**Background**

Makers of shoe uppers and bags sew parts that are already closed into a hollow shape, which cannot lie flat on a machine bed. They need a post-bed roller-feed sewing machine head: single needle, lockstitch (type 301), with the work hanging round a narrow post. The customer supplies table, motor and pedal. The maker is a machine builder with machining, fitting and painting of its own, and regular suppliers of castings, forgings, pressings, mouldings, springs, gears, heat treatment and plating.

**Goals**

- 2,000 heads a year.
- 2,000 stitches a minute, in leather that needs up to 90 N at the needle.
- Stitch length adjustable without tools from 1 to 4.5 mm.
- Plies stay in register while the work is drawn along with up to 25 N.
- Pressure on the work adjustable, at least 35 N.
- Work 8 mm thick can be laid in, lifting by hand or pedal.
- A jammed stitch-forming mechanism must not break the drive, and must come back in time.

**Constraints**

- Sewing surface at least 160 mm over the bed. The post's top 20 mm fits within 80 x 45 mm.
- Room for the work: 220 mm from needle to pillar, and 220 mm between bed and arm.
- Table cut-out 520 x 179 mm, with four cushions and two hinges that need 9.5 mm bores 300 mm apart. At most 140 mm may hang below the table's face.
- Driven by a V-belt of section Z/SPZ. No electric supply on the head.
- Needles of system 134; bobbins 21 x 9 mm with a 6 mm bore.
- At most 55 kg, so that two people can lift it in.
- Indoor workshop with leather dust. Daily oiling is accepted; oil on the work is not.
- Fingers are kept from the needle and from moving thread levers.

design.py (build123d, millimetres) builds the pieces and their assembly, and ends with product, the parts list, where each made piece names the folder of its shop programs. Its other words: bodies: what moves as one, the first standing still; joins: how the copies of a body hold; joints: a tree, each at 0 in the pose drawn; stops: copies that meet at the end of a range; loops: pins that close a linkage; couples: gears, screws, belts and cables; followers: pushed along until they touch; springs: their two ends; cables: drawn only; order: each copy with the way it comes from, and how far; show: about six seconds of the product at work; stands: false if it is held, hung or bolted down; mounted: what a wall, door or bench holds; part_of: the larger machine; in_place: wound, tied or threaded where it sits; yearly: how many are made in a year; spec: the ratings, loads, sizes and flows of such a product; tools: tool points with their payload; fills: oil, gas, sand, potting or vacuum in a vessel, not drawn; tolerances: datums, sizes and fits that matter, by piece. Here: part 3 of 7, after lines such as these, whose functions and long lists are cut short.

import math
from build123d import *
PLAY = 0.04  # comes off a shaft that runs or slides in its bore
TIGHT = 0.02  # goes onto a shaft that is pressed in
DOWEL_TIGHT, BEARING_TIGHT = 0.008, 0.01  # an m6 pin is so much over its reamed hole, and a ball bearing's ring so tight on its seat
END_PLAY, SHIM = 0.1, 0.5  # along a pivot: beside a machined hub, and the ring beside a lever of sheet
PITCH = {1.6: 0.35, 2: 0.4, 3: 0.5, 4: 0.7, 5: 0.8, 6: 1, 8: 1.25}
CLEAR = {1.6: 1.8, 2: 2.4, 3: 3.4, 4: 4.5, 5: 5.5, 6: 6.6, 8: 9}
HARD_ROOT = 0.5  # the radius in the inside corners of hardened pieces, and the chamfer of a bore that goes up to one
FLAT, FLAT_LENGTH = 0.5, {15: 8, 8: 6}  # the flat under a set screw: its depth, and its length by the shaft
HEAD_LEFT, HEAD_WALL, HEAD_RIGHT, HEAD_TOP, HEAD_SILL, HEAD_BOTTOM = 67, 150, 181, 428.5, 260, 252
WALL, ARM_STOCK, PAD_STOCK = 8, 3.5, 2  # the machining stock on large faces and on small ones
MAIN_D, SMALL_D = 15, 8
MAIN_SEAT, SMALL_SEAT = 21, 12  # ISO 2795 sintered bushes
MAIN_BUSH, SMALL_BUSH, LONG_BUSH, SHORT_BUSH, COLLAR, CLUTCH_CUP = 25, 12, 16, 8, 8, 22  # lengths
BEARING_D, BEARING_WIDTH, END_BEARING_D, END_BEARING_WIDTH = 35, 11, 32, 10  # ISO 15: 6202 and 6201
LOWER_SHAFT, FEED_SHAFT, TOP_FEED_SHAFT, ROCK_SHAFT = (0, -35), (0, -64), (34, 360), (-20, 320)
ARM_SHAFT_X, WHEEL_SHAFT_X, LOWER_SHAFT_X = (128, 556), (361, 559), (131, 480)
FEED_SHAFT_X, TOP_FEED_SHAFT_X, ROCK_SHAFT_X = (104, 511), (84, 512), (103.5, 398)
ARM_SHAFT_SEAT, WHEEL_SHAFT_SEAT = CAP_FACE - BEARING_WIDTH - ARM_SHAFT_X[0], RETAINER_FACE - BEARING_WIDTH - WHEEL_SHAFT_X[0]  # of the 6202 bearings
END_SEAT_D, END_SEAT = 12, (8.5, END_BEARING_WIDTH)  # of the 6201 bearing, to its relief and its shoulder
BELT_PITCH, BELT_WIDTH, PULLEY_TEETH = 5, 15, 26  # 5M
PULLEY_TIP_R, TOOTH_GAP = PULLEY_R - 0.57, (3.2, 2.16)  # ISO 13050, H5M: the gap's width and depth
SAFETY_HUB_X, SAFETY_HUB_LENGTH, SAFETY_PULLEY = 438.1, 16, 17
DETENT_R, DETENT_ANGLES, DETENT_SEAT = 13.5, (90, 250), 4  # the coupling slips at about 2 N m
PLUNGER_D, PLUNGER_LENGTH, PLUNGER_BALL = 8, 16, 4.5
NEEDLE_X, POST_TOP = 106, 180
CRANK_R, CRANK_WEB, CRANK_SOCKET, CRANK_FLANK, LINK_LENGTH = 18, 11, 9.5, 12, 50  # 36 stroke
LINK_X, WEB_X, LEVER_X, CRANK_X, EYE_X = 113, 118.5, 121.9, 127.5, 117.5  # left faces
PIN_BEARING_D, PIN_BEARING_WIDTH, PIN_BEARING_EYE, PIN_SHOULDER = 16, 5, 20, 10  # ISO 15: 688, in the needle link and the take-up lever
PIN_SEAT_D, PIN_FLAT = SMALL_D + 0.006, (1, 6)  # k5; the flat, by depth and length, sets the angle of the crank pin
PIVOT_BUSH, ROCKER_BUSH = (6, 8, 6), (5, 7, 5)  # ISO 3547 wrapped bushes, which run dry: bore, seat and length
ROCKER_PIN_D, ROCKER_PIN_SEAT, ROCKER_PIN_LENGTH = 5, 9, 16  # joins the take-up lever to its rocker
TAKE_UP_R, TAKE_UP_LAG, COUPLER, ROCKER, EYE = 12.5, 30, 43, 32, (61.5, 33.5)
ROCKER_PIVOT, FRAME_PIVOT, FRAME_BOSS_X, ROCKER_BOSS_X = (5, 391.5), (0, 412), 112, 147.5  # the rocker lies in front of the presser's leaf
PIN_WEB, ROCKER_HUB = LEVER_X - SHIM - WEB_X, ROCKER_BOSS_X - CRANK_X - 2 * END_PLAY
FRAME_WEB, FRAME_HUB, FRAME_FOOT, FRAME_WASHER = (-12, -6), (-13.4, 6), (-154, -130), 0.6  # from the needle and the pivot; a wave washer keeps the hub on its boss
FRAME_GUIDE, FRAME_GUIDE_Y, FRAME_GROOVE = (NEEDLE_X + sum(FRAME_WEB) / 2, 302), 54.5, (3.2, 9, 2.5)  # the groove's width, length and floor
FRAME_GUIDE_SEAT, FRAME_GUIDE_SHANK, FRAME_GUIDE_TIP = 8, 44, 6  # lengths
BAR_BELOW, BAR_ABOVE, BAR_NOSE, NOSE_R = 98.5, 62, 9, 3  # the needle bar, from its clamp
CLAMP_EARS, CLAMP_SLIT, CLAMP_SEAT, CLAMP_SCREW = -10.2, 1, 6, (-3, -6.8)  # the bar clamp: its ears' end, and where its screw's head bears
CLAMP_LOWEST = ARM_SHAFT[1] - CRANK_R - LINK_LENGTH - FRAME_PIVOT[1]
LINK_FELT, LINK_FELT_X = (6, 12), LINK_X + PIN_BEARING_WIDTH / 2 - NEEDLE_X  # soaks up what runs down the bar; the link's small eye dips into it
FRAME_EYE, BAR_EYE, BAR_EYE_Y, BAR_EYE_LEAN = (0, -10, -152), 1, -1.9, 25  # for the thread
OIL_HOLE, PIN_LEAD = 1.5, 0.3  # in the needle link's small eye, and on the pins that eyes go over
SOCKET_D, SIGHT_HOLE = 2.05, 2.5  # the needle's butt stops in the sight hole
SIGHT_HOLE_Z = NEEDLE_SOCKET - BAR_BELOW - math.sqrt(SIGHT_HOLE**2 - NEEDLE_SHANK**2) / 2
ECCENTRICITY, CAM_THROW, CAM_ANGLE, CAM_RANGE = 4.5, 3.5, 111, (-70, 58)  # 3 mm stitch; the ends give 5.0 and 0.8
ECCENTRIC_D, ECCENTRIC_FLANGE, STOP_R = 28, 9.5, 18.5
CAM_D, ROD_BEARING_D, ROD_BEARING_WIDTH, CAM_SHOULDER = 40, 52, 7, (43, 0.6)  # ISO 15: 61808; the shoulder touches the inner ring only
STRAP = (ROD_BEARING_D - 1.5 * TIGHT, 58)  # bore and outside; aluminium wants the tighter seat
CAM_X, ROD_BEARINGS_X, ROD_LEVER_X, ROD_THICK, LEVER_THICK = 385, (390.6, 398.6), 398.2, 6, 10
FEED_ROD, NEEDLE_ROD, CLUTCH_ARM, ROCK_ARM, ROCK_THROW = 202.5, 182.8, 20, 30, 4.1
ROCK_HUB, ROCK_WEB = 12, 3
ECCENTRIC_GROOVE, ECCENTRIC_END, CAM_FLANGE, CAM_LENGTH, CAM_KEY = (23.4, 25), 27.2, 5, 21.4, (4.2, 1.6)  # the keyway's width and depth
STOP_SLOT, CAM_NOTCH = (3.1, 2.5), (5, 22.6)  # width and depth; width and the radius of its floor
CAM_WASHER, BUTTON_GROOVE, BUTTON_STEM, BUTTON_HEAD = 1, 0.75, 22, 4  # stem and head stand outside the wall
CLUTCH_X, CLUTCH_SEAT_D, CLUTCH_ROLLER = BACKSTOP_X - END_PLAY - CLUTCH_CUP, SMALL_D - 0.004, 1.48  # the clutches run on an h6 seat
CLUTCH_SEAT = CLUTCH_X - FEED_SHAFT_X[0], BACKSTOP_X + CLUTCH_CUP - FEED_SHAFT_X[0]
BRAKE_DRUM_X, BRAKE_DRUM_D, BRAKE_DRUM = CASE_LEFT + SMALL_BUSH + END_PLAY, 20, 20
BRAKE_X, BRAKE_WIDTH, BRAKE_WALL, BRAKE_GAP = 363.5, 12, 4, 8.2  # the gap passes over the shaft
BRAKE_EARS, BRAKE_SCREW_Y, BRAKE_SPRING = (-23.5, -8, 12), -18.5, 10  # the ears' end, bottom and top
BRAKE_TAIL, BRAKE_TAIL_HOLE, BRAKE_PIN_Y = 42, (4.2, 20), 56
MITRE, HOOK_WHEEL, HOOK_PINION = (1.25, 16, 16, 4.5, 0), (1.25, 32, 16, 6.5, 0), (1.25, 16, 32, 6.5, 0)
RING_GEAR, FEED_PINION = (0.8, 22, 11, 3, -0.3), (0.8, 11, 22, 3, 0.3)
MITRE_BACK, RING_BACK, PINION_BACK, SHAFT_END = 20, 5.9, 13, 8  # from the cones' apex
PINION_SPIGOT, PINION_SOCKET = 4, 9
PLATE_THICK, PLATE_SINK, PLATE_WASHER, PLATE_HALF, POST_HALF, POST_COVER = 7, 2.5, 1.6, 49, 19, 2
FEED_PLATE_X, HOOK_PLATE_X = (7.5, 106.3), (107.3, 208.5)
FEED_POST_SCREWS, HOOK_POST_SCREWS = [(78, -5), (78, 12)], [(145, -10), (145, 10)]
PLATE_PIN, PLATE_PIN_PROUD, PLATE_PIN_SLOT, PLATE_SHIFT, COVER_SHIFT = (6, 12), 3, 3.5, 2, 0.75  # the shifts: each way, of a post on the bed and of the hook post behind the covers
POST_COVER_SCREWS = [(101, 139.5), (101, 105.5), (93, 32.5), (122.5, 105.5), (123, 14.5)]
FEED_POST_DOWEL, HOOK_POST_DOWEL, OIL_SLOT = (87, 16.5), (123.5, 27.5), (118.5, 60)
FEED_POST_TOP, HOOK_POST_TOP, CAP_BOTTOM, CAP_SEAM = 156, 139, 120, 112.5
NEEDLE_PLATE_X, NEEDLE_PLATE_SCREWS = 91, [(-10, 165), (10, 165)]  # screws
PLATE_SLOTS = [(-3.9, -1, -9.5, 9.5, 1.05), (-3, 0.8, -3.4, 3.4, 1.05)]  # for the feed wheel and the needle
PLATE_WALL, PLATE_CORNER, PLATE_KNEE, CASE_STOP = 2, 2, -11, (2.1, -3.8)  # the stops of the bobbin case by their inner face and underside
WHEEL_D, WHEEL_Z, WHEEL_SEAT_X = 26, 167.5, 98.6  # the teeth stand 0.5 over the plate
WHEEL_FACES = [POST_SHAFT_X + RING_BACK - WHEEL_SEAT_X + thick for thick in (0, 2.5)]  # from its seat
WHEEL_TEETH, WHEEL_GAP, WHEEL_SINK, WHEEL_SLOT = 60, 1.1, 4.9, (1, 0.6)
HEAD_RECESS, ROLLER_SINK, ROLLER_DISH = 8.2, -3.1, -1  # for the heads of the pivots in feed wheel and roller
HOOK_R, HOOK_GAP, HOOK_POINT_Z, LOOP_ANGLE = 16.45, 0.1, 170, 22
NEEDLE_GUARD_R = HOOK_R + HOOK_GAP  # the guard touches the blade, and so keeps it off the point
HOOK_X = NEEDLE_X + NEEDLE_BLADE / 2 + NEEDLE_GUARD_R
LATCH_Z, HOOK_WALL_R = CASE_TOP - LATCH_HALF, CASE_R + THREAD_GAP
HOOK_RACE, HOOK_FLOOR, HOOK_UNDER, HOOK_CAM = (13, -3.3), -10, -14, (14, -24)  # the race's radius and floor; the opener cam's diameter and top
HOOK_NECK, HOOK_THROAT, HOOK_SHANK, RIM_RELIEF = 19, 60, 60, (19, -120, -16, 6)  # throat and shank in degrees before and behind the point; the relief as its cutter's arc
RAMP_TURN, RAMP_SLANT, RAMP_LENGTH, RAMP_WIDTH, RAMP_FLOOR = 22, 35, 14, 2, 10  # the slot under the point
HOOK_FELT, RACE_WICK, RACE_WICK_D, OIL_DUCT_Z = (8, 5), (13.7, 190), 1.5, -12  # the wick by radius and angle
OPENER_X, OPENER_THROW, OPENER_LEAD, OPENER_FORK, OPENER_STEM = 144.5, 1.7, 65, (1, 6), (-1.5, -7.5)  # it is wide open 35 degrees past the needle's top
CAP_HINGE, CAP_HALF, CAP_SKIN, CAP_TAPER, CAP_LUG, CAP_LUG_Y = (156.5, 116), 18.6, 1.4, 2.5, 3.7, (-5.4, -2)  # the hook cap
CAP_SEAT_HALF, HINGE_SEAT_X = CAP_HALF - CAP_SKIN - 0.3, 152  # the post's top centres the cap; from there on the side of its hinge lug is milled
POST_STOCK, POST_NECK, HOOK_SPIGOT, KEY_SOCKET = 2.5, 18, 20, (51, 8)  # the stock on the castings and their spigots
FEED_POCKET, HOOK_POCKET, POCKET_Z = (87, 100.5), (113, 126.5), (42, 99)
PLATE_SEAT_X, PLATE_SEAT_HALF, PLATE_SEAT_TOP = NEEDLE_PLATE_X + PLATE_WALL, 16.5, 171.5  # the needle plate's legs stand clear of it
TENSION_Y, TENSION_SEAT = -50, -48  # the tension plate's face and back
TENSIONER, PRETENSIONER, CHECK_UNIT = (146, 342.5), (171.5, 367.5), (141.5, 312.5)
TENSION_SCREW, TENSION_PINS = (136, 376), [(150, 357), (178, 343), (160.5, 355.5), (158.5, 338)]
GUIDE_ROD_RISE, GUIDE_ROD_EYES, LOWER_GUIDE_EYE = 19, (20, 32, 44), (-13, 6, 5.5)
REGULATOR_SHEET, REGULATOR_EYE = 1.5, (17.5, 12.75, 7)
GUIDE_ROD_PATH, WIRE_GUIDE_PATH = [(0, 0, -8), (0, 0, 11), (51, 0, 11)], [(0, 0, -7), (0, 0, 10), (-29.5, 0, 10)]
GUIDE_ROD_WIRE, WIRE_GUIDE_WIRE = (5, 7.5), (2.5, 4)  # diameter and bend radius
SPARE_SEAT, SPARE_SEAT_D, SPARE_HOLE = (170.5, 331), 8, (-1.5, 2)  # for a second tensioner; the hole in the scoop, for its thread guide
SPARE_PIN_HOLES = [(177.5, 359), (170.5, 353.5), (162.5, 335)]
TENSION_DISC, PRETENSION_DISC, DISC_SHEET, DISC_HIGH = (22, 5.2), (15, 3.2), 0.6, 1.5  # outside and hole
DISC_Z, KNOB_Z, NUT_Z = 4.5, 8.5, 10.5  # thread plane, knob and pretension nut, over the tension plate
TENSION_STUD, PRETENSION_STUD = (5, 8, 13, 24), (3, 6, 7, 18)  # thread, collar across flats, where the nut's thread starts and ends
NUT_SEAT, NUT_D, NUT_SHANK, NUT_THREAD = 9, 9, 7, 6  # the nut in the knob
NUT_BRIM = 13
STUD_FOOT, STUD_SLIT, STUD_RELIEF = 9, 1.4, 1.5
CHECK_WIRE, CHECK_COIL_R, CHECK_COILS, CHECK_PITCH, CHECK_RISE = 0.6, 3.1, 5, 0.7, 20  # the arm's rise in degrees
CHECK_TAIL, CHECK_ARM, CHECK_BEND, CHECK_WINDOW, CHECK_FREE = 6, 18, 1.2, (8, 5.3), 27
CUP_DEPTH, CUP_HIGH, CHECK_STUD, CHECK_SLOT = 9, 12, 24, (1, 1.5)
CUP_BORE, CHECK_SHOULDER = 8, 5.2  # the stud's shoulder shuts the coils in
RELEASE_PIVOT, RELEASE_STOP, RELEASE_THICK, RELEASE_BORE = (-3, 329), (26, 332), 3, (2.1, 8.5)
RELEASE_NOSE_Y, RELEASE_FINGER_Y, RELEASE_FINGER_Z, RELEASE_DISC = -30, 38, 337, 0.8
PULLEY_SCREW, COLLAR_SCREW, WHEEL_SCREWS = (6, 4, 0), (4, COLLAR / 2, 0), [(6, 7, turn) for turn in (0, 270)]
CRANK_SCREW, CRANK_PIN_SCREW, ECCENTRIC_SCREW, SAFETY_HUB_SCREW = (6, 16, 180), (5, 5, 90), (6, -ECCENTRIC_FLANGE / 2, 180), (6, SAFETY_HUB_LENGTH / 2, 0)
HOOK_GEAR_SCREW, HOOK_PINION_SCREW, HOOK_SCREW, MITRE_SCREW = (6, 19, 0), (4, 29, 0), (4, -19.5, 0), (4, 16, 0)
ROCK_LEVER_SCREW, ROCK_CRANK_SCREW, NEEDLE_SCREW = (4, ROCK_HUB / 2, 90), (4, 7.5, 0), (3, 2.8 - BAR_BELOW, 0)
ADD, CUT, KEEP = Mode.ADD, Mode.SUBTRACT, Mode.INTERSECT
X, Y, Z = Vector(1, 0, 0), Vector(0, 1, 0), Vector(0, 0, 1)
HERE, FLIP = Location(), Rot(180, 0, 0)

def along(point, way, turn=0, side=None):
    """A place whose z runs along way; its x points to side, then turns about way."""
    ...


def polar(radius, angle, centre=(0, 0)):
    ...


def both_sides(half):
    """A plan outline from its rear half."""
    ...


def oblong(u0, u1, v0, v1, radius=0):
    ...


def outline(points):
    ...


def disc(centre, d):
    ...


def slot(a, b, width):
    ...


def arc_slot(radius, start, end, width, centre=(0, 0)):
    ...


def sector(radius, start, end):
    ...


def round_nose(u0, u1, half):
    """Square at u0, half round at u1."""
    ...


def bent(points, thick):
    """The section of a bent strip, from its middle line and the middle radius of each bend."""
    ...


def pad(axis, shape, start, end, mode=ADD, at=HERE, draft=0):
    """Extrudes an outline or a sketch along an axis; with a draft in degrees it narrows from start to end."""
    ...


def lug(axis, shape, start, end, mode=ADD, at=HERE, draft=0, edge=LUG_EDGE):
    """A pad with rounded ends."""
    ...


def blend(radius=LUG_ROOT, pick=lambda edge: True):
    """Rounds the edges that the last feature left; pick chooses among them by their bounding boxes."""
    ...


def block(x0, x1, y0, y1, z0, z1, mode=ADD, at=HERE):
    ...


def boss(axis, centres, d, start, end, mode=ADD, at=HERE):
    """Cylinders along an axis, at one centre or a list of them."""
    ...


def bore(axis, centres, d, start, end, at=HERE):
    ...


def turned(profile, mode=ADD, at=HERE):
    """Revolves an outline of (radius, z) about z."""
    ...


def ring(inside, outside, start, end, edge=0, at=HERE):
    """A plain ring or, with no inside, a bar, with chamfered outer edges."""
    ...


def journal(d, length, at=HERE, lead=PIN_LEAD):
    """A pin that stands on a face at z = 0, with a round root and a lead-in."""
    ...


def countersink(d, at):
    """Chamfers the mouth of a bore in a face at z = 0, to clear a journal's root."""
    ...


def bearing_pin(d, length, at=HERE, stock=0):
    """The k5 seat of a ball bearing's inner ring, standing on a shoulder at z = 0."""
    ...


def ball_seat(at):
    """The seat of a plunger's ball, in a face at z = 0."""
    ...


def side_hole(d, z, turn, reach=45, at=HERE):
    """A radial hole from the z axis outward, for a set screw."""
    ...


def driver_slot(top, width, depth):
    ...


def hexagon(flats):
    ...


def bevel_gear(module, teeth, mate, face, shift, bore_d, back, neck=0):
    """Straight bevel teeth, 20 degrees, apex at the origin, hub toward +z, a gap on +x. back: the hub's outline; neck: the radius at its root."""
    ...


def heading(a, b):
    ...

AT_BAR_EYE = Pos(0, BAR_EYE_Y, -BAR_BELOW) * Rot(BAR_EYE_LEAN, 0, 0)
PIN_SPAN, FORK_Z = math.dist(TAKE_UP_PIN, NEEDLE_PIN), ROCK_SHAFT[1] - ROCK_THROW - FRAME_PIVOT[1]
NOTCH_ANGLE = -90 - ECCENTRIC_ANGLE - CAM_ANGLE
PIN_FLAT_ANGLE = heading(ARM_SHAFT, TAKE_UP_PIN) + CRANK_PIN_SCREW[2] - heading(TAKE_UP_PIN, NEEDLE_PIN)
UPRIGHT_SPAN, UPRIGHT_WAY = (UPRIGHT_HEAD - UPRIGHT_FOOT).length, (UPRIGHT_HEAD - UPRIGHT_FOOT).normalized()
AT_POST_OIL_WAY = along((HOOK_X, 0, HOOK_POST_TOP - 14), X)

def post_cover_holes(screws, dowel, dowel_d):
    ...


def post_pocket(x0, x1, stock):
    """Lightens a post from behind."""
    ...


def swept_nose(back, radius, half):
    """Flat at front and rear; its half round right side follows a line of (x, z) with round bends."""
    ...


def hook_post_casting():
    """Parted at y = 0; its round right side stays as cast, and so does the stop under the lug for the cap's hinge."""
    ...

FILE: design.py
def make_hook_post():
    with BuildPart() as post:
        add(hook_post_casting())
        block(HOOK_PLATE_X[0], 170, -POST_HALF, POST_HALF, PLATE_THICK, CAP_BOTTOM, KEEP)
        add(post_pocket(*HOOK_POCKET, 0), mode=CUT)
        pad("z", round_nose(HOOK_PLATE_X[0], 149.5, CAP_SEAT_HALF), CAP_BOTTOM, HOOK_POST_TOP)
        ring(0, HOOK_SPIGOT - PLAY, 0, PLATE_THICK + 1, 0.5, Pos(HOOK_X, 0))
        block(HINGE_SEAT_X, 170, -POST_HALF, CAP_LUG_Y[1], 105, CAP_BOTTOM, CUT)
        bore("y", CAP_HINGE, 3, CAP_LUG_Y[1], 6)
        bore("y", OIL_SLOT, 10, -POST_HALF, -3)
        bore("z", (HOOK_X, 0), SMALL_SEAT, 0, HOOK_POST_TOP)
        bore("z", (0, 0), 3, 0, 30, AT_POST_OIL_WAY)  # under the cap
        bore("z", (OPENER_X, 0), 3, HOOK_POST_TOP - 10, HOOK_POST_TOP)
        post_cover_holes(POST_COVER_SCREWS[3:], HOOK_POST_DOWEL, 4)
        bore("z", HOOK_POST_SCREWS, 5, PLATE_THICK, PLATE_THICK + 11)
    return post.part


def make_post_cover():
    with BuildPart() as cover:
        pad("y", [(71, 8, 1.5), (145, 8, 1.5), (145, 14, 2), (132.5, 32, 8), (127, 130, 8), (115, FEED_POST_TOP, 2), (89, FEED_POST_TOP, 3), (80, 139, 6), (80, 36, 8), (70, 13, 3)], 0, POST_COVER)
        bore("y", POST_COVER_SCREWS[:3], CLEAR[4], 0, POST_COVER)
        for x, z in POST_COVER_SCREWS[3:]:
            pad("y", slot((x - COVER_SHIFT, z), (x + COVER_SHIFT, z), CLEAR[4]), 0, POST_COVER, CUT)
        bore("y", FEED_POST_DOWEL, 8.5, 0, POST_COVER)
        bore("y", HOOK_POST_DOWEL, 4 + 2 * COVER_SHIFT, 0, POST_COVER)
        pad("y", slot((OIL_SLOT[0] - 2, OIL_SLOT[1]), (OIL_SLOT[0] + 2, OIL_SLOT[1]), 4.2), 0, POST_COVER, CUT)
    return cover.part


def needle_plate_casting(stock=0):
    """A saddle over the feed post; its origin is where the needle meets its face. stock: on the inside of its left wall."""
    left, right, foot = NEEDLE_PLATE_X - NEEDLE_X, CAP_SEAM - 0.2 - NEEDLE_X, FEED_POST_TOP - POST_TOP
    seat, half, (face, under) = left + PLATE_WALL, POST_HALF - PLATE_WALL, CASE_STOP
    with BuildPart() as plate:
        pad("x", [(-POST_HALF, foot), (POST_HALF, foot), (POST_HALF, 0, 8), (-POST_HALF, 0, 8)], left, right)
        pad("y", [(left, foot), (right, foot), (right, 0), (-7.5, 0, 5), (left, -9, 5)], -20, 20, KEEP)
        with BuildPart(mode=CUT):
            pad("x", [(-half, foot), (half, foot), (half, -PLATE_WALL, 6), (-half, -PLATE_WALL, 6)], left, right)
            pad("y", [(seat + stock, foot - 1), (right + 1, foot - 1), (right + 1, -0.3), (-4, -0.3), (seat + stock, PLATE_KNEE + 1.2 * stock, 2.2)], -20, 20, KEEP)
            blend(PLATE_CORNER, lambda edge: edge.max.Z > foot)
        for side in (-1, 1):  # the stops of the bobbin case, with ramps that lead the thread under them
            with BuildPart():
                pad("x", [(side * face, -1), (side * face, under, 0.3), (side * 4, under, 2), (side * 10, -1)], 0, right)
                pad("y", [(0.8, -1), (3.4, under, 0.5), (right, under), (right, -1)], -12, 12, KEEP)
            blend(HARD_ROOT, lambda edge: edge.min.X < right - 1)
        pad("x", oblong(-6, 6, foot - 2, -17, 1), left, seat + stock, CUT)  # room for the pinion
    return plate.part


def make_needle_plate():
    with BuildPart() as plate:
        add(needle_plate_casting())
        for opening in PLATE_SLOTS:
            pad("z", oblong(*opening), -3, 0, CUT)
        bore("y", (0, -7.5), 2.5, -POST_HALF, -15)  # oil hole
        bore("x", [(y, z - POST_TOP) for y, z in NEEDLE_PLATE_SCREWS], CLEAR[3], NEEDLE_PLATE_X - NEEDLE_X, PLATE_SEAT_X - NEEDLE_X)
    return plate.part


def make_hook_cap():
    """Tips to the right about its origin to free the bobbin."""
    left, foot, top = CAP_SEAM + 0.2 - CAP_HINGE[0], CAP_BOTTOM - CAP_HINGE[1], POST_TOP - CAP_HINGE[1]
    with BuildPart() as cap:
        for wall, mode in ((0, ADD), (CAP_SKIN, CUT)):
            back = 5 - wall
            with BuildPart(mode=mode) as dome:
                add(swept_nose([(back, foot), (back - CAP_TAPER, top - 14), (back - CAP_TAPER - 6, top - wall)], 10, CAP_HALF - wall))
                block(left, 10, -20, 20, foot, top, KEEP)
                fillet([e for e in dome.edges().group_by(Axis.Z)[-1] if e.center().X > left + 1], 8 - wall)
        pad("y", [(-3.5, -3.5, 3.4), (CAP_LUG, -3.5, 3.4), (CAP_LUG, 12), (0, 12), (-3.5, 4)], *CAP_LUG_Y)
        bore("y", (0, 0), 4, -6, 0)
    return cap.part


# ---------------------------------------------------------------- Thread path


def make_tension_plate():
    thick = TENSION_SEAT - TENSION_Y
    with BuildPart() as plate:
        pad("y", [(130, 383, 5), (130, 369, 3), (135, 364, 3), (133, 303, 7), (147, 303, 5), (154, 311.5, 3), (183, 321, 8), (180.5, 378.5, 6), (144, 378.5, 3), (140, 383, 3)], 0, thick)
        bore("y", SPARE_SEAT, SPARE_SEAT_D, 0, thick)
        bore("y", [TENSION_SCREW, CHECK_UNIT], CLEAR[4], 0, thick)
        bore("y", TENSIONER, CLEAR[5], 0, thick)
        bore("y", PRETENSIONER, CLEAR[3], 0, thick)
        bore("y", SPARE_PIN_HOLES, 2.5, 0, thick)
        bore("y", TENSION_PINS, 3, 0, thick)
        tail = check_spring_line()[0]
        bore("y", (CHECK_UNIT[0] + tail.X, CHECK_UNIT[1] + tail.Y), 0.7, 0, thick)  # anchors the check spring
    return plate.part


def make_spare_seat():
    """The discs of a second tensioner would lie on it. Its spigot is pressed into the tension plate."""
    r = (SPARE_SEAT_D + 2 * TIGHT) / 2
    with BuildPart() as seat:
        turned([(CLEAR[5] / 2, -2), (r - PIN_LEAD, -2), (r, PIN_LEAD - 2), (r, 0), (6.5, 0), (6.5, 1), (5, 2.5), (CLEAR[5] / 2, 2.5)])
    return seat.part


def screw_foot(d, length=STUD_FOOT):
    """The outline of a thread under a shoulder at z = 0, with its chamfer and relief."""
    r, root = d / 2, d / 2 - 0.7 * PITCH[d]
    return [(0, -length), (root, -length), (r, r - root - length), (r, root - r - STUD_RELIEF), (root, -STUD_RELIEF), (root, 0)]


def stud(d, collar, _, length):
    """Screws into the arm through the tension plate; discs, spring and nut go on its shank."""
    with BuildPart() as piece:
        turned([*screw_foot(d), (d / 2, 0), (d / 2, length - 0.5), (d / 2 - 0.5, length), (0, length)])
        pad("z", hexagon(collar), 0, DISC_Z - DISC_HIGH)
    return piece.part


def make_tension_stud():
    """Bored for the release pin and slit for the bridge of the release disc."""
    with BuildPart() as piece:
        add(stud(*TENSION_STUD))
        bore("z", (0, 0), RELEASE_BORE[0], -STUD_FOOT, RELEASE_BORE[1])
        block(-3, 3, -STUD_SLIT / 2, STUD_SLIT / 2, DISC_Z + 1, TENSION_STUD[-1], CUT)
    return piece.part


def make_pretension_stud():
    return stud(*PRETENSION_STUD)


def disc_line(d, start):
    """The middle line of a tension disc, from a radius outward; the thread runs on the ring at z = 0."""
    r, low, high = d / 2, DISC_SHEET / 2, DISC_HIGH - DISC_SHEET / 2
    return [(start, high), (0.48 * r, high, 1.5), (0.68 * r, low, 1.5), (r - 1.35, low, 1.5), (r + 0.3, high - 0.25)]


def dished_disc(d, hole):
    with BuildPart() as piece:
        turned(bent(disc_line(d, hole / 2), DISC_SHEET))
        boss("z", (0, 0), d, 0, DISC_HIGH, KEEP)
    return piece.part


def make_tension_disc():
    return dished_disc(*TENSION_DISC)


def make_pretension_disc():
    return dished_disc(*PRETENSION_DISC)


def make_release_disc():
    """Lies between the outer disc and the spring; the release pin pushes on its bridge."""
    with BuildPart() as piece:
        ring(5.4, 10, 0, RELEASE_DISC)
        block(-3, 3, 0.15 - STUD_SLIT / 2, STUD_SLIT / 2 - 0.15, 0, RELEASE_DISC)
    return piece.part


def make_release_lever():
    """Its origin is its pivot. The finger reaches over the presser guide's tail, the nose stands behind the release pin."""
    (nose, finger, stop), (under, pin, rest) = ([v - RELEASE_PIVOT[k] for v in values] for k, values in enumerate((
        (RELEASE_NOSE_Y, RELEASE_FINGER_Y, RELEASE_STOP[0]), (RELEASE_FINGER_Z, TENSIONER[1], RELEASE_STOP[1] + 1.5))))
    half = RELEASE_THICK / 2
    with BuildPart() as lever:
        pad("x", [(nose, pin + 4.5, 1), (nose, pin - 4, 2), (0, -6.5, 8), (stop - 4, rest), (stop + 3, rest, 1), (stop + 5, under), (stop + 5, under + 7),
                  (stop - 4, under + 7, 3), (0, 5, 6), (nose + 8, pin + 4.5, 3)], -half, half)
        pad("z", bent([(0, stop + 5), (0, finger, 4.5), (NEEDLE_X - 3 - TENSIONER[0], finger)], RELEASE_THICK), under, under + 7)
        bore("x", (0, 0), 4, -half, half)
    return lever.part


def make_tension_knob():
    with BuildPart() as knob:
        turned([(11.5, 0), (11.3, 4, 3), (6.7, NUT_SEAT + 1.5, 3), (NUT_BRIM / 2, NUT_SEAT + NUT_SHANK), (NUT_D / 2, NUT_SEAT + NUT_SHANK, 0.5), (NUT_D / 2, NUT_SEAT + 0.3),
                (5.5, NUT_SEAT - 0.5, 1.5), (9.1, 3.3, 3), (9.3, 0)])
    return knob.part


def make_tension_nut():
    """The knob is moulded over its knurled shank."""
    top = NUT_SHANK + 1.5
    with BuildPart() as nut:
        turned([(2.5, 0), (4.2, 0), (NUT_D / 2, 0.3), (NUT_D / 2, NUT_SHANK, 0.5), (NUT_BRIM / 2, NUT_SHANK), (NUT_BRIM / 2, top, 0.6), (4, top), (3.5, NUT_THREAD), (2.5, NUT_THREAD)])
    return nut.part


def make_check_spring_cup():
    with BuildPart() as cup:
        turned([(9, 0), (12, 0), (12, 7), (14, CUP_DEPTH), (14, CUP_HIGH, 1.5), (CUP_BORE / 2, CUP_HIGH), (CUP_BORE / 2, CUP_DEPTH), (9, CUP_DEPTH)])
        rest = -CHECK_COIL_R - CHECK_WIRE / 2
        block(-13, 0, rest, rest + CHECK_WINDOW[0], 0, CHECK_WINDOW[1], CUT)  # the spring's arm rests on one side and swings to the other
    return cup.part


def make_check_spring_stud():
    r = (CUP_BORE - END_PLAY) / 2
    with BuildPart() as piece:
        turned([(0, -STUD_FOOT), (1.5, -STUD_FOOT), (2, 0.5 - STUD_FOOT), (2, 0.5), (2.45, 1), (2.45, CHECK_SHOULDER), (r, CHECK_SHOULDER),
                (r, CUP_HIGH), (5.5, CUP_HIGH), (5.5, CHECK_STUD, 2), (0, CHECK_STUD)])
        driver_slot(CHECK_STUD, *CHECK_SLOT)
    return piece.part


def wire(points, d, radius):
    with BuildLine() as path:
        FilletPolyline(*points, radius=radius)
    with BuildSketch(Plane(points[0], z_dir=Vector(points[1]) - Vector(points[0]))) as section:
        Circle(d / 2)
    sweep(section.sketch, path.wire())


def check_spring_line():
    """The corners of the wire: the tail from its hole to the coils, then the arm from the coils to its hook."""
    low, high = CHECK_BEND + 0.1, CHECK_BEND + 0.1 + CHECK_COILS * CHECK_PITCH
    corners = [(CHECK_TAIL, -1.8), (CHECK_TAIL, low), (0, low), (0, high), (-CHECK_ARM, high), (-CHECK_ARM, 9), (3 - CHECK_ARM, 9)]
    return [Vector(x, -CHECK_COIL_R, z).rotate(Axis.Z, -CHECK_RISE) for x, z in corners]


def make_check_spring():
    """The thread winds it tighter; as fitted it presses with 0.3 N at its hook."""
    line, r = check_spring_line(), CHECK_WIRE / 2
    with BuildPart() as spring:
        ring(2 * CHECK_COIL_R - CHECK_WIRE - 0.1, 2 * CHECK_COIL_R + CHECK_WIRE + 0.1, line[2].Z - r - 0.05, line[3].Z + r + 0.05)  # the coils
        wire(line[:3], CHECK_WIRE, CHECK_BEND)
        wire(line[3:], CHECK_WIRE, CHECK_BEND)
    return spring.part


def make_thread_regulator():
    """Its finger is bent forward over the wire guide; the thread goes from the check spring through its eye to the take-up."""
    (x, y, z), thick = REGULATOR_EYE, REGULATOR_SHEET
    with BuildPart() as plate:
        pad("z", [(-4.5, -4.5, 4), (29, -4.5, 1), (29, 4.5, 1), (x + 4, 4.5, 1), (x + 4, 9), (x - 4, 9), (9, 4.5, 2), (-4.5, 4.5, 4)], 0, thick)
        pad("x", bent([(4, thick / 2), (y, thick / 2, 1.5 * thick), (y, z + 3)], thick), x - 4, x + 4)
        pad("z", slot((0, 0), (3, 0), CLEAR[4]), 0, thick, CUT)
        bore("y", (x, z), 2.5, y - thick, y + thick)
    return plate.part


def make_wire_guide():
    with BuildPart() as guide:
        wire(WIRE_GUIDE_PATH, *WIRE_GUIDE_WIRE)
    return guide.part


def make_lower_thread_guide():
    x, y, z = LOWER_GUIDE_EYE
    with BuildPart() as guide:
        pad("z", [(-19, -4, 2), (4.5, -4, 3), (4.5, 11, 4), (-4.5, 11, 4), (-4.5, 4, 1), (-19, 4, 2)], 0, 1)
        pad("x", bent([(3, 0.5), (y, 0.5, 1.5), (y, z + 3)], 1), x - 4, x + 4)
        bore("y", (x, z), 2.5, y - 1, y + 1)
        pad("z", slot((0, 0), (0, 6), CLEAR[4]), 0, 1, CUT)
    return guide.part


def make_guide_rod():
    with BuildPart() as rod:
        wire(GUIDE_ROD_PATH, *GUIDE_ROD_WIRE)
        bore("y", [(x, GUIDE_ROD_PATH[-1][2]) for x in GUIDE_ROD_EYES], 2, -3, 3)
    return rod.part


# ---------------------------------------------------------------- Shafts and main drive


def flat_places(place, lots):
    """Where the set screws of the lots bear on a shaft that stands at place: (along it, angle), each screw's axis being the flat's middle."""
    screws = [(place.inverse() * screw).position for lot in lots.split(", ") for _, screw in LOTS[lot]]
    return [(round(p.Z, 2), round(heading((0, 0), (p.X, p.Y)), 2) % 360) for p in screws]


def flats(d, places):
    for z, turn in places:
        block((d - PLAY) / 2 - FLAT, d, -d, d, z - FLAT_LENGTH[d] / 2, z + FLAT_LENGTH[d] / 2, CUT, Rot(0, 0, turn))


def shaft(d, length, flat=()):
    with BuildPart() as piece:
        ring(0, d - PLAY, 0, length, 0.5)
        flats(d, flat)
    return piece.part


def make_handwheel_shaft():
    """Its seats are k5, for bearings 6201 and 6202."""
    r, length, seat = (MAIN_D - PLAY) / 2, WHEEL_SHAFT_X[1] - WHEEL_SHAFT_X[0], WHEEL_SHAFT_SEAT
    pin, (relief, shoulder) = (END_SEAT_D + BEARING_TIGHT) / 2, END_SEAT
    with BuildPart() as piece:
        turned([(0, 0), (pin - 0.5, 0), (pin, 0.5), (pin, relief), (5.7, relief), (5.7, shoulder), (r - 0.3, shoulder), (r, shoulder + 0.3), (r, length - 0.5), (r - 0.5, length), (0, length)])
        ring(0, MAIN_D + BEARING_TIGHT, seat, seat + BEARING_WIDTH)
        flats(MAIN_D, FLATS["Handwheel shaft"])
    return piece.part


def make_arm_shaft():
    with BuildPart() as piece:
        add(shaft(MAIN_D, ARM_SHAFT_X[1] - ARM_SHAFT_X[0], FLATS["Arm shaft"]))
        ring(0, MAIN_D + BEARING_TIGHT, ARM_SHAFT_SEAT, ARM_SHAFT_SEAT + BEARING_WIDTH)  # k5 for bearing 6202
    return piece.part


def make_lower_shaft():
    return shaft(MAIN_D, LOWER_SHAFT_X[1] - LOWER_SHAFT_X[0], FLATS["Lower shaft"])


def make_feed_shaft():
    with BuildPart() as piece:
        add(shaft(SMALL_D, FEED_SHAFT_X[1] - FEED_SHAFT_X[0], FLATS["Feed shaft"]))
        ring(0, CLUTCH_SEAT_D, *CLUTCH_SEAT)
    return piece.part


def make_top_feed_shaft():
    return shaft(SMALL_D, TOP_FEED_SHAFT_X[1] - TOP_FEED_SHAFT_X[0], FLATS["Top feed shaft"])


def make_rock_shaft():
    return shaft(SMALL_D, ROCK_SHAFT_X[1] - ROCK_SHAFT_X[0], FLATS["Rock shaft"])

def make_upright_shaft():
    return shaft(SMALL_D, round(UPRIGHT_SPAN - 2 * SHAFT_END), FLATS["Upright shaft"])


def make_hook_shaft():
    """The hook's screw has no flat, so that the hook can be timed."""
    return shaft(SMALL_D, HOOK_POINT_Z + HOOK_FLOOR - HOOK_FELT[1] - AT_HOOK_SHAFT.position.Z, FLATS["Hook shaft"])


def pinion_socket():
    r, floor = PINION_SPIGOT / 2, PINION_BACK + PINION_SOCKET
    turned([(0, PINION_BACK), (r, PINION_BACK), (r, floor), (0, floor + r * math.tan(math.radians(20)))], CUT)
    countersink(PINION_SPIGOT, Pos(0, 0, PINION_BACK) * FLIP)


def make_post_shaft():
    """Hangs from the feed pinion, whose spigot is pressed into its top."""
    with BuildPart() as piece:
        ring(0, SMALL_D - PLAY, PINION_BACK, WHEEL_Z - FEED_SHAFT[1] - SHAFT_END, 0.3)
        pinion_socket()
        flats(SMALL_D, FLATS["Post shaft"])
    return piece.part


def pulley_teeth(start, end):
    width, depth = TOOTH_GAP
    with BuildSketch() as section:
        Circle(PULLEY_TIP_R)
        with PolarLocations(PULLEY_TIP_R, PULLEY_TEETH):
            SlotOverall(2 * depth, width, mode=CUT)
    pad("z", section.sketch, start, end)


def make_safety_pulley():
    """Runs free on the lower shaft once the balls leave its two seats; these match at one angle only."""
    with BuildPart() as pulley:
        pulley_teeth(0, SAFETY_PULLEY)
        bore("z", (0, 0), MAIN_D, 0, SAFETY_PULLEY)
        for turn in DETENT_ANGLES:
            ball_seat(Pos(*polar(DETENT_R, turn)) * FLIP)
    return pulley.part


def make_safety_hub():
    with BuildPart() as hub:
        ring(MAIN_D, 44, 0, SAFETY_HUB_LENGTH, 0.5)
        bore("z", [polar(DETENT_R, turn) for turn in DETENT_ANGLES], PLUNGER_D, 0, SAFETY_HUB_LENGTH)
        side_hole(*SAFETY_HUB_SCREW)
    return hub.part


def make_hook_gear():
    with BuildPart() as gear:
        bevel_gear(*HOOK_WHEEL, MAIN_D, [(18.5, 13), (12.5, 13, 1), (12.4, 24.1)])
        side_hole(*HOOK_GEAR_SCREW)
    return gear.part


def make_hook_pinion():
    with BuildPart() as gear:
        bevel_gear(*HOOK_PINION, SMALL_D, [(8.15, 21), (8, -LOWER_SHAFT[1] - END_PLAY)])
        side_hole(*HOOK_PINION_SCREW)
    return gear.part


def make_mitre_gear():
    with BuildPart() as gear:
        bevel_gear(*MITRE, SMALL_D, [(8.2, 12), (8.1, MITRE_BACK)])
        side_hole(*MITRE_SCREW)
    return gear.part


def make_ring_gear():
    with BuildPart() as gear:
        bevel_gear(*RING_GEAR, 8, [(7, RING_BACK)])
        countersink(8, Pos(0, 0, RING_BACK))
    return gear.part


def make_feed_pinion():
    r = (PINION_SPIGOT + TIGHT) / 2
    with BuildPart() as gear:
        bevel_gear(*FEED_PINION, 0, [(2.8, 10.5, HARD_ROOT), (4.75, 10.5), (4.75, PINION_BACK), (r, PINION_BACK, HARD_ROOT), (r, PINION_BACK + 6.7), (r - 0.3, PINION_BACK + 7)], HARD_ROOT)
    return gear.part


# ---------------------------------------------------------------- Stitch regulator and feed


def cam_key(play=0):
    """The keyway in the eccentric's end or, with play, the cam washer's tab that lies in it."""
    width, depth = CAM_KEY
    return slot((ECCENTRIC_D / 2 - depth + width / 2, 0), (ECCENTRIC_D / 2 + 3, 0), width - play)


def make_feed_eccentric():
    """Fast on the handwheel shaft; z is the journal's axis, the shaft's bore lies toward -x."""
    r, (near, far), end = (ECCENTRIC_D - PLAY) / 2, ECCENTRIC_GROOVE, ECCENTRIC_END
    with BuildPart() as eccentric:
        turned([(0, -ECCENTRIC_FLANGE), (23.5, -ECCENTRIC_FLANGE), (24, 0.5 - ECCENTRIC_FLANGE), (24, 0), (r, 0), (r, near), (13.3, near), (13.3, far), (r, far), (r, end - 0.5), (r - 0.5, end), (0, end)])  # DIN 471 groove
        bore("z", (-ECCENTRICITY, 0), MAIN_D, -ECCENTRIC_FLANGE, end)
        pad("z", cam_key(), CAM_LENGTH - 1, end, CUT)
        side_hole(*ECCENTRIC_SCREW)
        bore("z", (STOP_R, 0), 3, -10, 0)
    return eccentric.part


def make_stitch_cam():
    """Turns on the feed eccentric: the two throws add up to the stitch's length."""
    (width, floor), (shoulder, high) = CAM_NOTCH, CAM_SHOULDER
    with BuildPart() as cam:
        ring(0, 56, 0, CAM_FLANGE)
        boss("z", (CAM_THROW, 0), shoulder, CAM_FLANGE, CAM_FLANGE + high)
        bearing_pin(CAM_D + BEARING_TIGHT, CAM_LENGTH - CAM_FLANGE - high, Pos(CAM_THROW, 0, CAM_FLANGE + high))
        turned([(0, 0), (ECCENTRIC_D / 2 + 0.5, 0), (ECCENTRIC_D / 2, 0.5), (ECCENTRIC_D / 2, CAM_LENGTH), (0, CAM_LENGTH)], CUT)
        lug("z", arc_slot(STOP_R, -CAM_ANGLE - CAM_RANGE[1], -CAM_ANGLE - CAM_RANGE[0], STOP_SLOT[0]), -1, STOP_SLOT[1], CUT, edge=HARD_ROOT)
        pad("z", slot(polar(floor + width / 2, NOTCH_ANGLE), polar(32, NOTCH_ANGLE), width), 0, CAM_FLANGE, CUT)  # the button's notch
    return cam.part


def make_cam_washer():
    with BuildPart() as washer:
        ring(ECCENTRIC_D + 0.2, 52, 0, CAM_WASHER)
        pad("z", cam_key(0.3), 0, CAM_WASHER)
    return washer.part


def link(length, big, small, shank, thick):
    """A flat link along x; big and small are the (bore, outside) of its eyes."""
    with BuildPart() as piece:
        boss("z", (0, 0), big[1], 0, thick)
        pad("z", [(0, -shank[0] / 2), (length, -shank[1] / 2), (length, shank[1] / 2), (0, shank[0] / 2)], 0, thick)
        boss("z", (length, 0), small[1], 0, thick)
        fillet([e for e in piece.edges().filter_by(Axis.Z) if abs(e.center().Y) > 1], 5)
        bore("z", (0, 0), big[0], 0, thick)
        bore("z", (length, 0), small[0], 0, thick)
    return piece.part


def cam_rod(length):
    """Its strap holds a sealed ball bearing, its eye a wrapped bush; its faces touch nothing."""
    return link(length, STRAP, (PIVOT_BUSH[1], 14), (14, 9), ROD_THICK)


def make_feed_rod():
    return cam_rod(FEED_ROD)


def make_needle_feed_rod():
    return cam_rod(NEEDLE_ROD)


def lever_plan(hub, arm):
    """A hub with an arm 12 wide along x."""
    with BuildSketch() as plan:
        Circle(hub / 2)
        add(slot((0, 0), (arm, 0), 12))
        fillet([v for v in plan.vertices() if 1 < v.X < arm - 1], 6)
    return plan.sketch


def make_clutch_lever():
    """Its bore is N6, for the cup of the roller clutch HFL0822."""
    left = CLUTCH_X - ROD_LEVER_X
    with BuildPart() as lever:
        ring(0, 20, left, left + CLUTCH_CUP)
        pad("z", lever_plan(20, CLUTCH_ARM), 0, LEVER_THICK)
        bore("z", (0, 0), SMALL_SEAT, left, left + CLUTCH_CUP)
        bore("z", (CLUTCH_ARM, 0), 5, 0, LEVER_THICK)
    return lever.part


def make_brake_drum():
    """Also keeps the feed shaft from moving to the left."""
    with BuildPart() as drum:
        ring(SMALL_D, BRAKE_DRUM_D, 0, BRAKE_DRUM, 0.5)
        side_hole(*COLLAR_SCREW)
    return drum.part


def make_brake_band():
    """A spring draws its ears together; its tail, toward +x, is held by a pin in the wall of the gear case."""
    (end, under, top), (hole, depth), half = BRAKE_EARS, BRAKE_TAIL_HOLE, BRAKE_WIDTH / 2
    with BuildPart() as band:
        with BuildSketch() as plan:
            Circle(BRAKE_DRUM_D / 2 + BRAKE_WALL)
            add([outline(oblong(end, 0, under, top, 1)), outline(oblong(0, BRAKE_TAIL, -5, 5, 1))])
            fillet(plan.vertices().filter_by_position(Axis.X, end + 2, BRAKE_TAIL - 2), 3.2)
        extrude(amount=half, both=True)
        bore("z", (0, 0), BRAKE_DRUM_D, -half, half)
        block(end, 0, -BRAKE_GAP / 2, BRAKE_GAP / 2, -half, half, CUT)
        bore("y", (BRAKE_SCREW_Y, 0), CLEAR[4], under, 0)
        bore("y", (BRAKE_SCREW_Y, 0), 4, 0, top)
        bore("x", (0, 0), hole, BRAKE_TAIL - depth, BRAKE_TAIL)  # the pin is driven in here to free the band
    return band.part


def make_rock_lever():
    with BuildPart() as lever:
        ring(0, 18, 0, ROCK_HUB)
        pad("z", lever_plan(18, ROCK_ARM), ROCK_HUB - LEVER_THICK, ROCK_HUB)
        bore("z", (0, 0), SMALL_D, 0, ROCK_HUB)
        bore("z", (ROCK_ARM, 0), 5, 0, ROCK_HUB)
        side_hole(*ROCK_LEVER_SCREW)
    return lever.part


def make_rock_crank():
    with BuildPart() as crank:
        turned([(0, 0), (8, 0), (8, ROCK_HUB), (SMALL_D / 2, ROCK_HUB), (SMALL_D / 2, ROCK_WEB, HARD_ROOT), (0, ROCK_WEB)])
        journal(5 - PLAY, 6, Pos(ROCK_THROW, 0) * FLIP)
        side_hole(*ROCK_CRANK_SCREW)
    return crank.part


def make_stitch_button():
    """z = 0 is the pillar's rear face; the DIN 6799 groove lies inside the wall."""
    r, top = 3 - PLAY, BUTTON_STEM + BUTTON_HEAD
    with BuildPart() as button:
        turned([(0, -22), (2.1, -22, 1.7), (2.1, -13), (r, -12), (r, -WALL - BUTTON_GROOVE), (2.5, -WALL - BUTTON_GROOVE), (2.5, -WALL), (r, -WALL), (r, BUTTON_STEM), (7, BUTTON_STEM), (7, top, 1.5), (0, top)])
    return button.part


def make_feed_wheel():
    """z = 0 is its seat on the post."""
    back, face = WHEEL_FACES
    with BuildPart() as wheel:
        with BuildSketch(Plane.XY.offset(back)):
            Circle(WHEEL_D / 2)
            with PolarLocations(WHEEL_D / 2, WHEEL_TEETH):
                Circle(WHEEL_GAP / 2, mode=CUT)
        extrude(amount=face - back)
        journal(8 + TIGHT, back - END_PLAY, Pos(0, 0, back) * FLIP)
        turned([(0, 0), (2, 0), (2, WHEEL_SINK - PIN_LEAD), (2 + PIN_LEAD, WHEEL_SINK), (HEAD_RECESS / 2, WHEEL_SINK, HARD_ROOT), (HEAD_RECESS / 2, face), (0, face)], CUT)
    return wheel.part


def make_wheel_stud():
    with BuildPart() as piece:
        turned([*screw_foot(3, 5.5), (2 - PLAY / 2, 0), (2 - PLAY / 2, 5), (3.3, 5), (3.3, 6.2), (0, 6.2)])
        driver_slot(6.2, *WHEEL_SLOT)
    return piece.part


# ---------------------------------------------------------------- Needle and take-up


def make_needle_crank():
    """With its counterweight."""
    with BuildPart() as crank:
        ring(0, 40, 0, CRANK_WEB)
        pad("z", both_sides([(-23, 23), (-4, 23), (7.5, CRANK_FLANK, 6.5), (23, CRANK_FLANK)]), 0, CRANK_WEB, KEEP)
        ring(0, 28, CRANK_WEB - 1, HEAD_WALL - END_PLAY - CRANK_X, 0.5)
        bore("z", (0, 0), MAIN_D, 0, 23)
        bore("z", (TAKE_UP_R, 0), 8, 0, CRANK_SOCKET)
        side_hole(*CRANK_PIN_SCREW, at=Pos(TAKE_UP_R, 0))
        side_hole(*CRANK_SCREW)
    return crank.part


def make_crank_pin(stock=0):
    """Two pins on one web: the take-up's on z, with the shank that goes into the crank, and the needle link's toward +x."""
    seat, (depth, length), screw = LEVER_X - WEB_X, PIN_FLAT, CRANK_X + CRANK_PIN_SCREW[1] - WEB_X
    with BuildPart() as pin:
        pad("z", slot((0, 0), (PIN_SPAN, 0), 11), 0, PIN_WEB)
        boss("z", (0, 0), PIN_SHOULDER, PIN_WEB, seat)
        boss("z", (PIN_SPAN, 0), PIN_SHOULDER, -SHIM, 0)
        boss("z", (0, 0), PIN_SEAT_D + 2 * stock, seat, seat + PIN_BEARING_WIDTH)
        ring(0, SMALL_D - PLAY + 2 * stock, seat, CRANK_X + CRANK_SOCKET - WEB_X, PIN_LEAD + stock)
        bearing_pin(PIN_SEAT_D, PIN_BEARING_WIDTH, Pos(PIN_SPAN, 0, -SHIM) * FLIP, stock)
        block((SMALL_D - PLAY) / 2 - depth, SMALL_D, -SMALL_D, SMALL_D, screw - length / 2, screw + length / 2, CUT, Rot(0, 0, PIN_FLAT_ANGLE))
    return pin.part


def crank_link(length, small):
    """Its big eye holds a shielded ball bearing."""
    return link(length, (PIN_BEARING_D - BEARING_TIGHT, PIN_BEARING_EYE), small, (7, 6), PIN_BEARING_WIDTH)


def make_needle_link():
    with BuildPart() as piece:
        add(crank_link(LINK_LENGTH, (6, 11)))
        countersink(6, Pos(LINK_LENGTH, 0) * FLIP)
        side_hole(OIL_HOLE, PIN_BEARING_WIDTH / 2, 0, at=Pos(LINK_LENGTH, 0))
    return piece.part


def make_take_up_lever():
    arm = EYE_X - LEVER_X
    with BuildPart() as lever:
        add(crank_link(COUPLER, (ROCKER_PIN_D, 10)))
        with BuildSketch(Plane.XY.offset(arm)) as plan:
            add(disc(EYE, 7))
            add(outline(bent([(COUPLER, 0), (55, 14, 30), EYE], 4.5)))
            fillet(plan.vertices().sort_by_distance((*EYE, 0))[:3], 3)
        extrude(amount=2.5)
        boss("z", (COUPLER, 0), 11.5, arm, PIN_BEARING_WIDTH)
        blend(0.8, lambda edge: edge.size.Z > 1 or arm < edge.center().Z - 0.1 < 4)
        bore("z", (COUPLER, 0), ROCKER_PIN_D, arm, PIN_BEARING_WIDTH)
        countersink(ROCKER_PIN_D, Pos(COUPLER, 0, arm) * FLIP)
        bore("z", EYE, 3, arm, 0)
    return lever.part


def make_take_up_rocker():
    """Hub and eye take wrapped bushes."""
    with BuildPart() as rocker:
        add(link(ROCKER, (PIVOT_BUSH[1], 12), (ROCKER_BUSH[1], 11), (6, 5), ROCKER_BUSH[2]))
        ring(PIVOT_BUSH[1], 12, ROCKER_BUSH[2], ROCKER_HUB)
    return rocker.part


def make_take_up_pin():
    """Is pressed into the lever; the rocker runs on its thinner end."""
    seat, run = (ROCKER_PIN_D + TIGHT) / 2, (ROCKER_PIN_D - PLAY) / 2
    with BuildPart() as pin:
        turned([(0, 0), (seat, 0), (seat, ROCKER_PIN_SEAT), (run, ROCKER_PIN_SEAT + 1), (run, ROCKER_PIN_LENGTH), (0, ROCKER_PIN_LENGTH)])
        chamfer(pin.faces().filter_by(Plane.XY).edges(), 0.3)
    return pin.part


def make_needle_frame():
    """Hangs from its pivot at the origin and guides the needle bar in two bores; the groove in its back runs on the guide pin."""
    (width, length, floor), guide, (sole, instep) = FRAME_GROOVE, FRAME_GUIDE[1] - FRAME_PIVOT[1], FRAME_FOOT
    with BuildPart() as frame:
        pad("x", [(-6, 0), (-8, -57), (-8, FORK_Z + 18, 5), (-27, FORK_Z + 9, 4), (-27, FORK_Z - 9, 4), (-8, FORK_Z - 14, 3), (-8, sole), (8, sole), (8, -57), (6, 0)], *FRAME_WEB)
        pad("y", [(-12, sole, 2), (14, sole, 2), (14, instep, 2), (-6, instep, 1.5), (-6, -74, 1.5), (6, -74, 1), (6, -60, 1), (-6, -60, 1.5), (-6, -57), (-12, -57)], -8, 8)
        boss("x", (0, 0), 15, *FRAME_HUB)
        blend(1, lambda edge: edge.size.Y > 1)
        pad("z", [(-12, -7), (-12, FRAME_EYE[1] - 2.5), (2.5, FRAME_EYE[1] - 2.5, 2.4), (2.5, -7)], FRAME_EYE[2] - 2, FRAME_EYE[2])  # leads the thread down behind the finger guard
        blend(HARD_ROOT, lambda edge: edge.max.Z > FRAME_EYE[2] - 1 and edge.max.X > 0)
        bore("z", FRAME_EYE[:2], 2, FRAME_EYE[2] - 2, FRAME_EYE[2])
        bore("x", (0, 0), 8, *FRAME_HUB)
        bore("z", (0, 0), SMALL_D, sole, -59)
        bore("z", (LINK_FELT_X, 0), LINK_FELT[0], sole, instep)
        pad("x", slot((CLAMP_SCREW[1], CLAMP_LOWEST), (CLAMP_EARS, CLAMP_LOWEST), 4), *FRAME_WEB, CUT)  # lets the key reach the clamp's screw
        pad("x", slot((ROCK_SHAFT[0], FORK_Z - 2), (ROCK_SHAFT[0], FORK_Z + 2), 5), *FRAME_WEB, CUT)
        lug("y", slot(*((sum(FRAME_WEB) / 2, guide + side * (length - width) / 2) for side in (-1, 1)), width), floor, 10, CUT, edge=HARD_ROOT)
    return frame.part


def make_frame_guide_pin():
    """Is pressed into the back of the head; its tip holds the needle at its distance from the hook."""
    seat, r, tip = (SMALL_D + TIGHT) / 2, (SMALL_D - PLAY) / 2, (FRAME_GROOVE[0] - PLAY) / 2
    shoulder, end = FRAME_GUIDE_SHANK, FRAME_GUIDE_SHANK + FRAME_GUIDE_TIP
    with BuildPart() as pin:
        turned([(0, 0), (seat - 0.5, 0), (seat, 0.5), (seat, FRAME_GUIDE_SEAT), (r, FRAME_GUIDE_SEAT + 1), (r, shoulder - 0.5), (r - 0.5, shoulder),
                (tip, shoulder, HARD_ROOT), (tip, end - PIN_LEAD), (tip - PIN_LEAD, end), (0, end)])
    return pin.part


def make_needle_bar():
    """The socket takes the 2.0 shank of a system 134 needle; the thread comes down through the slanting eye before it."""
    with BuildPart() as bar:
        ring(0, SMALL_D - PLAY, BAR_NOSE - BAR_BELOW, BAR_ABOVE, 0.4)
        ring(0, 2 * NOSE_R, -BAR_BELOW, BAR_NOSE + 1 - BAR_BELOW, 0.3)
        bore("z", (0, 0), SOCKET_D, -BAR_BELOW, SIGHT_HOLE_Z)
        bore("y", (0, SIGHT_HOLE_Z), SIGHT_HOLE, -NOSE_R, NOSE_R)
        bore("z", (0, 0), BAR_EYE, -1, 5, AT_BAR_EYE)
        side_hole(*NEEDLE_SCREW)
    return bar.part


def make_bar_clamp():
    """A screw draws its slit ears together round the bar; its flat back slides on the frame and keeps the bar from twisting."""
    shoulder, (seat, y) = LINK_X - END_PLAY - NEEDLE_X, CLAMP_SCREW
    with BuildPart() as clamp:
        pad("z", oblong(-5.95, shoulder, CLAMP_EARS, 6, 1), -6, 6)
        journal(6 - PLAY, 5.5, along((shoulder, 0, 0), X))
        bore("z", (0, 0), SMALL_D, -6, 6)
        block(-CLAMP_SLIT / 2, CLAMP_SLIT / 2, CLAMP_EARS, 0, -6, 6, CUT)
        pad("x", slot((y, 0), (CLAMP_EARS - 4, 0), CLAMP_SEAT), -6, seat, CUT)
        bore("x", (y, 0), CLEAR[3], seat, 0)
        bore("x", (y, 0), 3, 0, shoulder)
    return clamp.part


# ---------------------------------------------------------------- Hook


def hook_throat():
    """The room before the point, in plan; its side runs from the tip to the race, and is the point's back."""
    tip, heel = Vector(HOOK_R, 0), Vector(polar(HOOK_RACE[0] - 0.1, math.degrees(math.acos(HOOK_RACE[0] / HOOK_R))))
    beyond = tip + (tip - heel) * 0.8
    return [(0, 0), polar(26, -HOOK_THROAT), polar(26, -HOOK_THROAT / 2), (beyond.X, beyond.Y), (heel.X, heel.Y)]


def gib_seat():
    return sector(22, HOOK_SHANK, 360 - HOOK_THROAT / 2)


def hook_ramp():
    """The middle line of the slot under the point; its upper flank runs out in the tip."""
    tip = polar(RAMP_WIDTH / 2, -90 - RAMP_SLANT, (polar(HOOK_R, -RAMP_TURN)[1], 0))
    return [polar(length, -RAMP_SLANT, tip) for length in (-2, RAMP_LENGTH)]


def hook_blank():
    """As it is turned."""
    (race, ledge), neck, shoulder = HOOK_RACE, HOOK_NECK / 2, HOOK_CAM[1]
    with BuildPart() as hook:
        turned([(0, shoulder), (neck, shoulder), (neck, HOOK_UNDER, 1), (NEEDLE_GUARD_R, HOOK_UNDER, 0.5), (NEEDLE_GUARD_R, ledge), (HOOK_R, ledge), (HOOK_R, 0),
                (race, 0), (race, ledge), (HOOK_WALL_R, ledge), (HOOK_WALL_R, HOOK_FLOOR, 1), (0, HOOK_FLOOR)])
    return hook.part
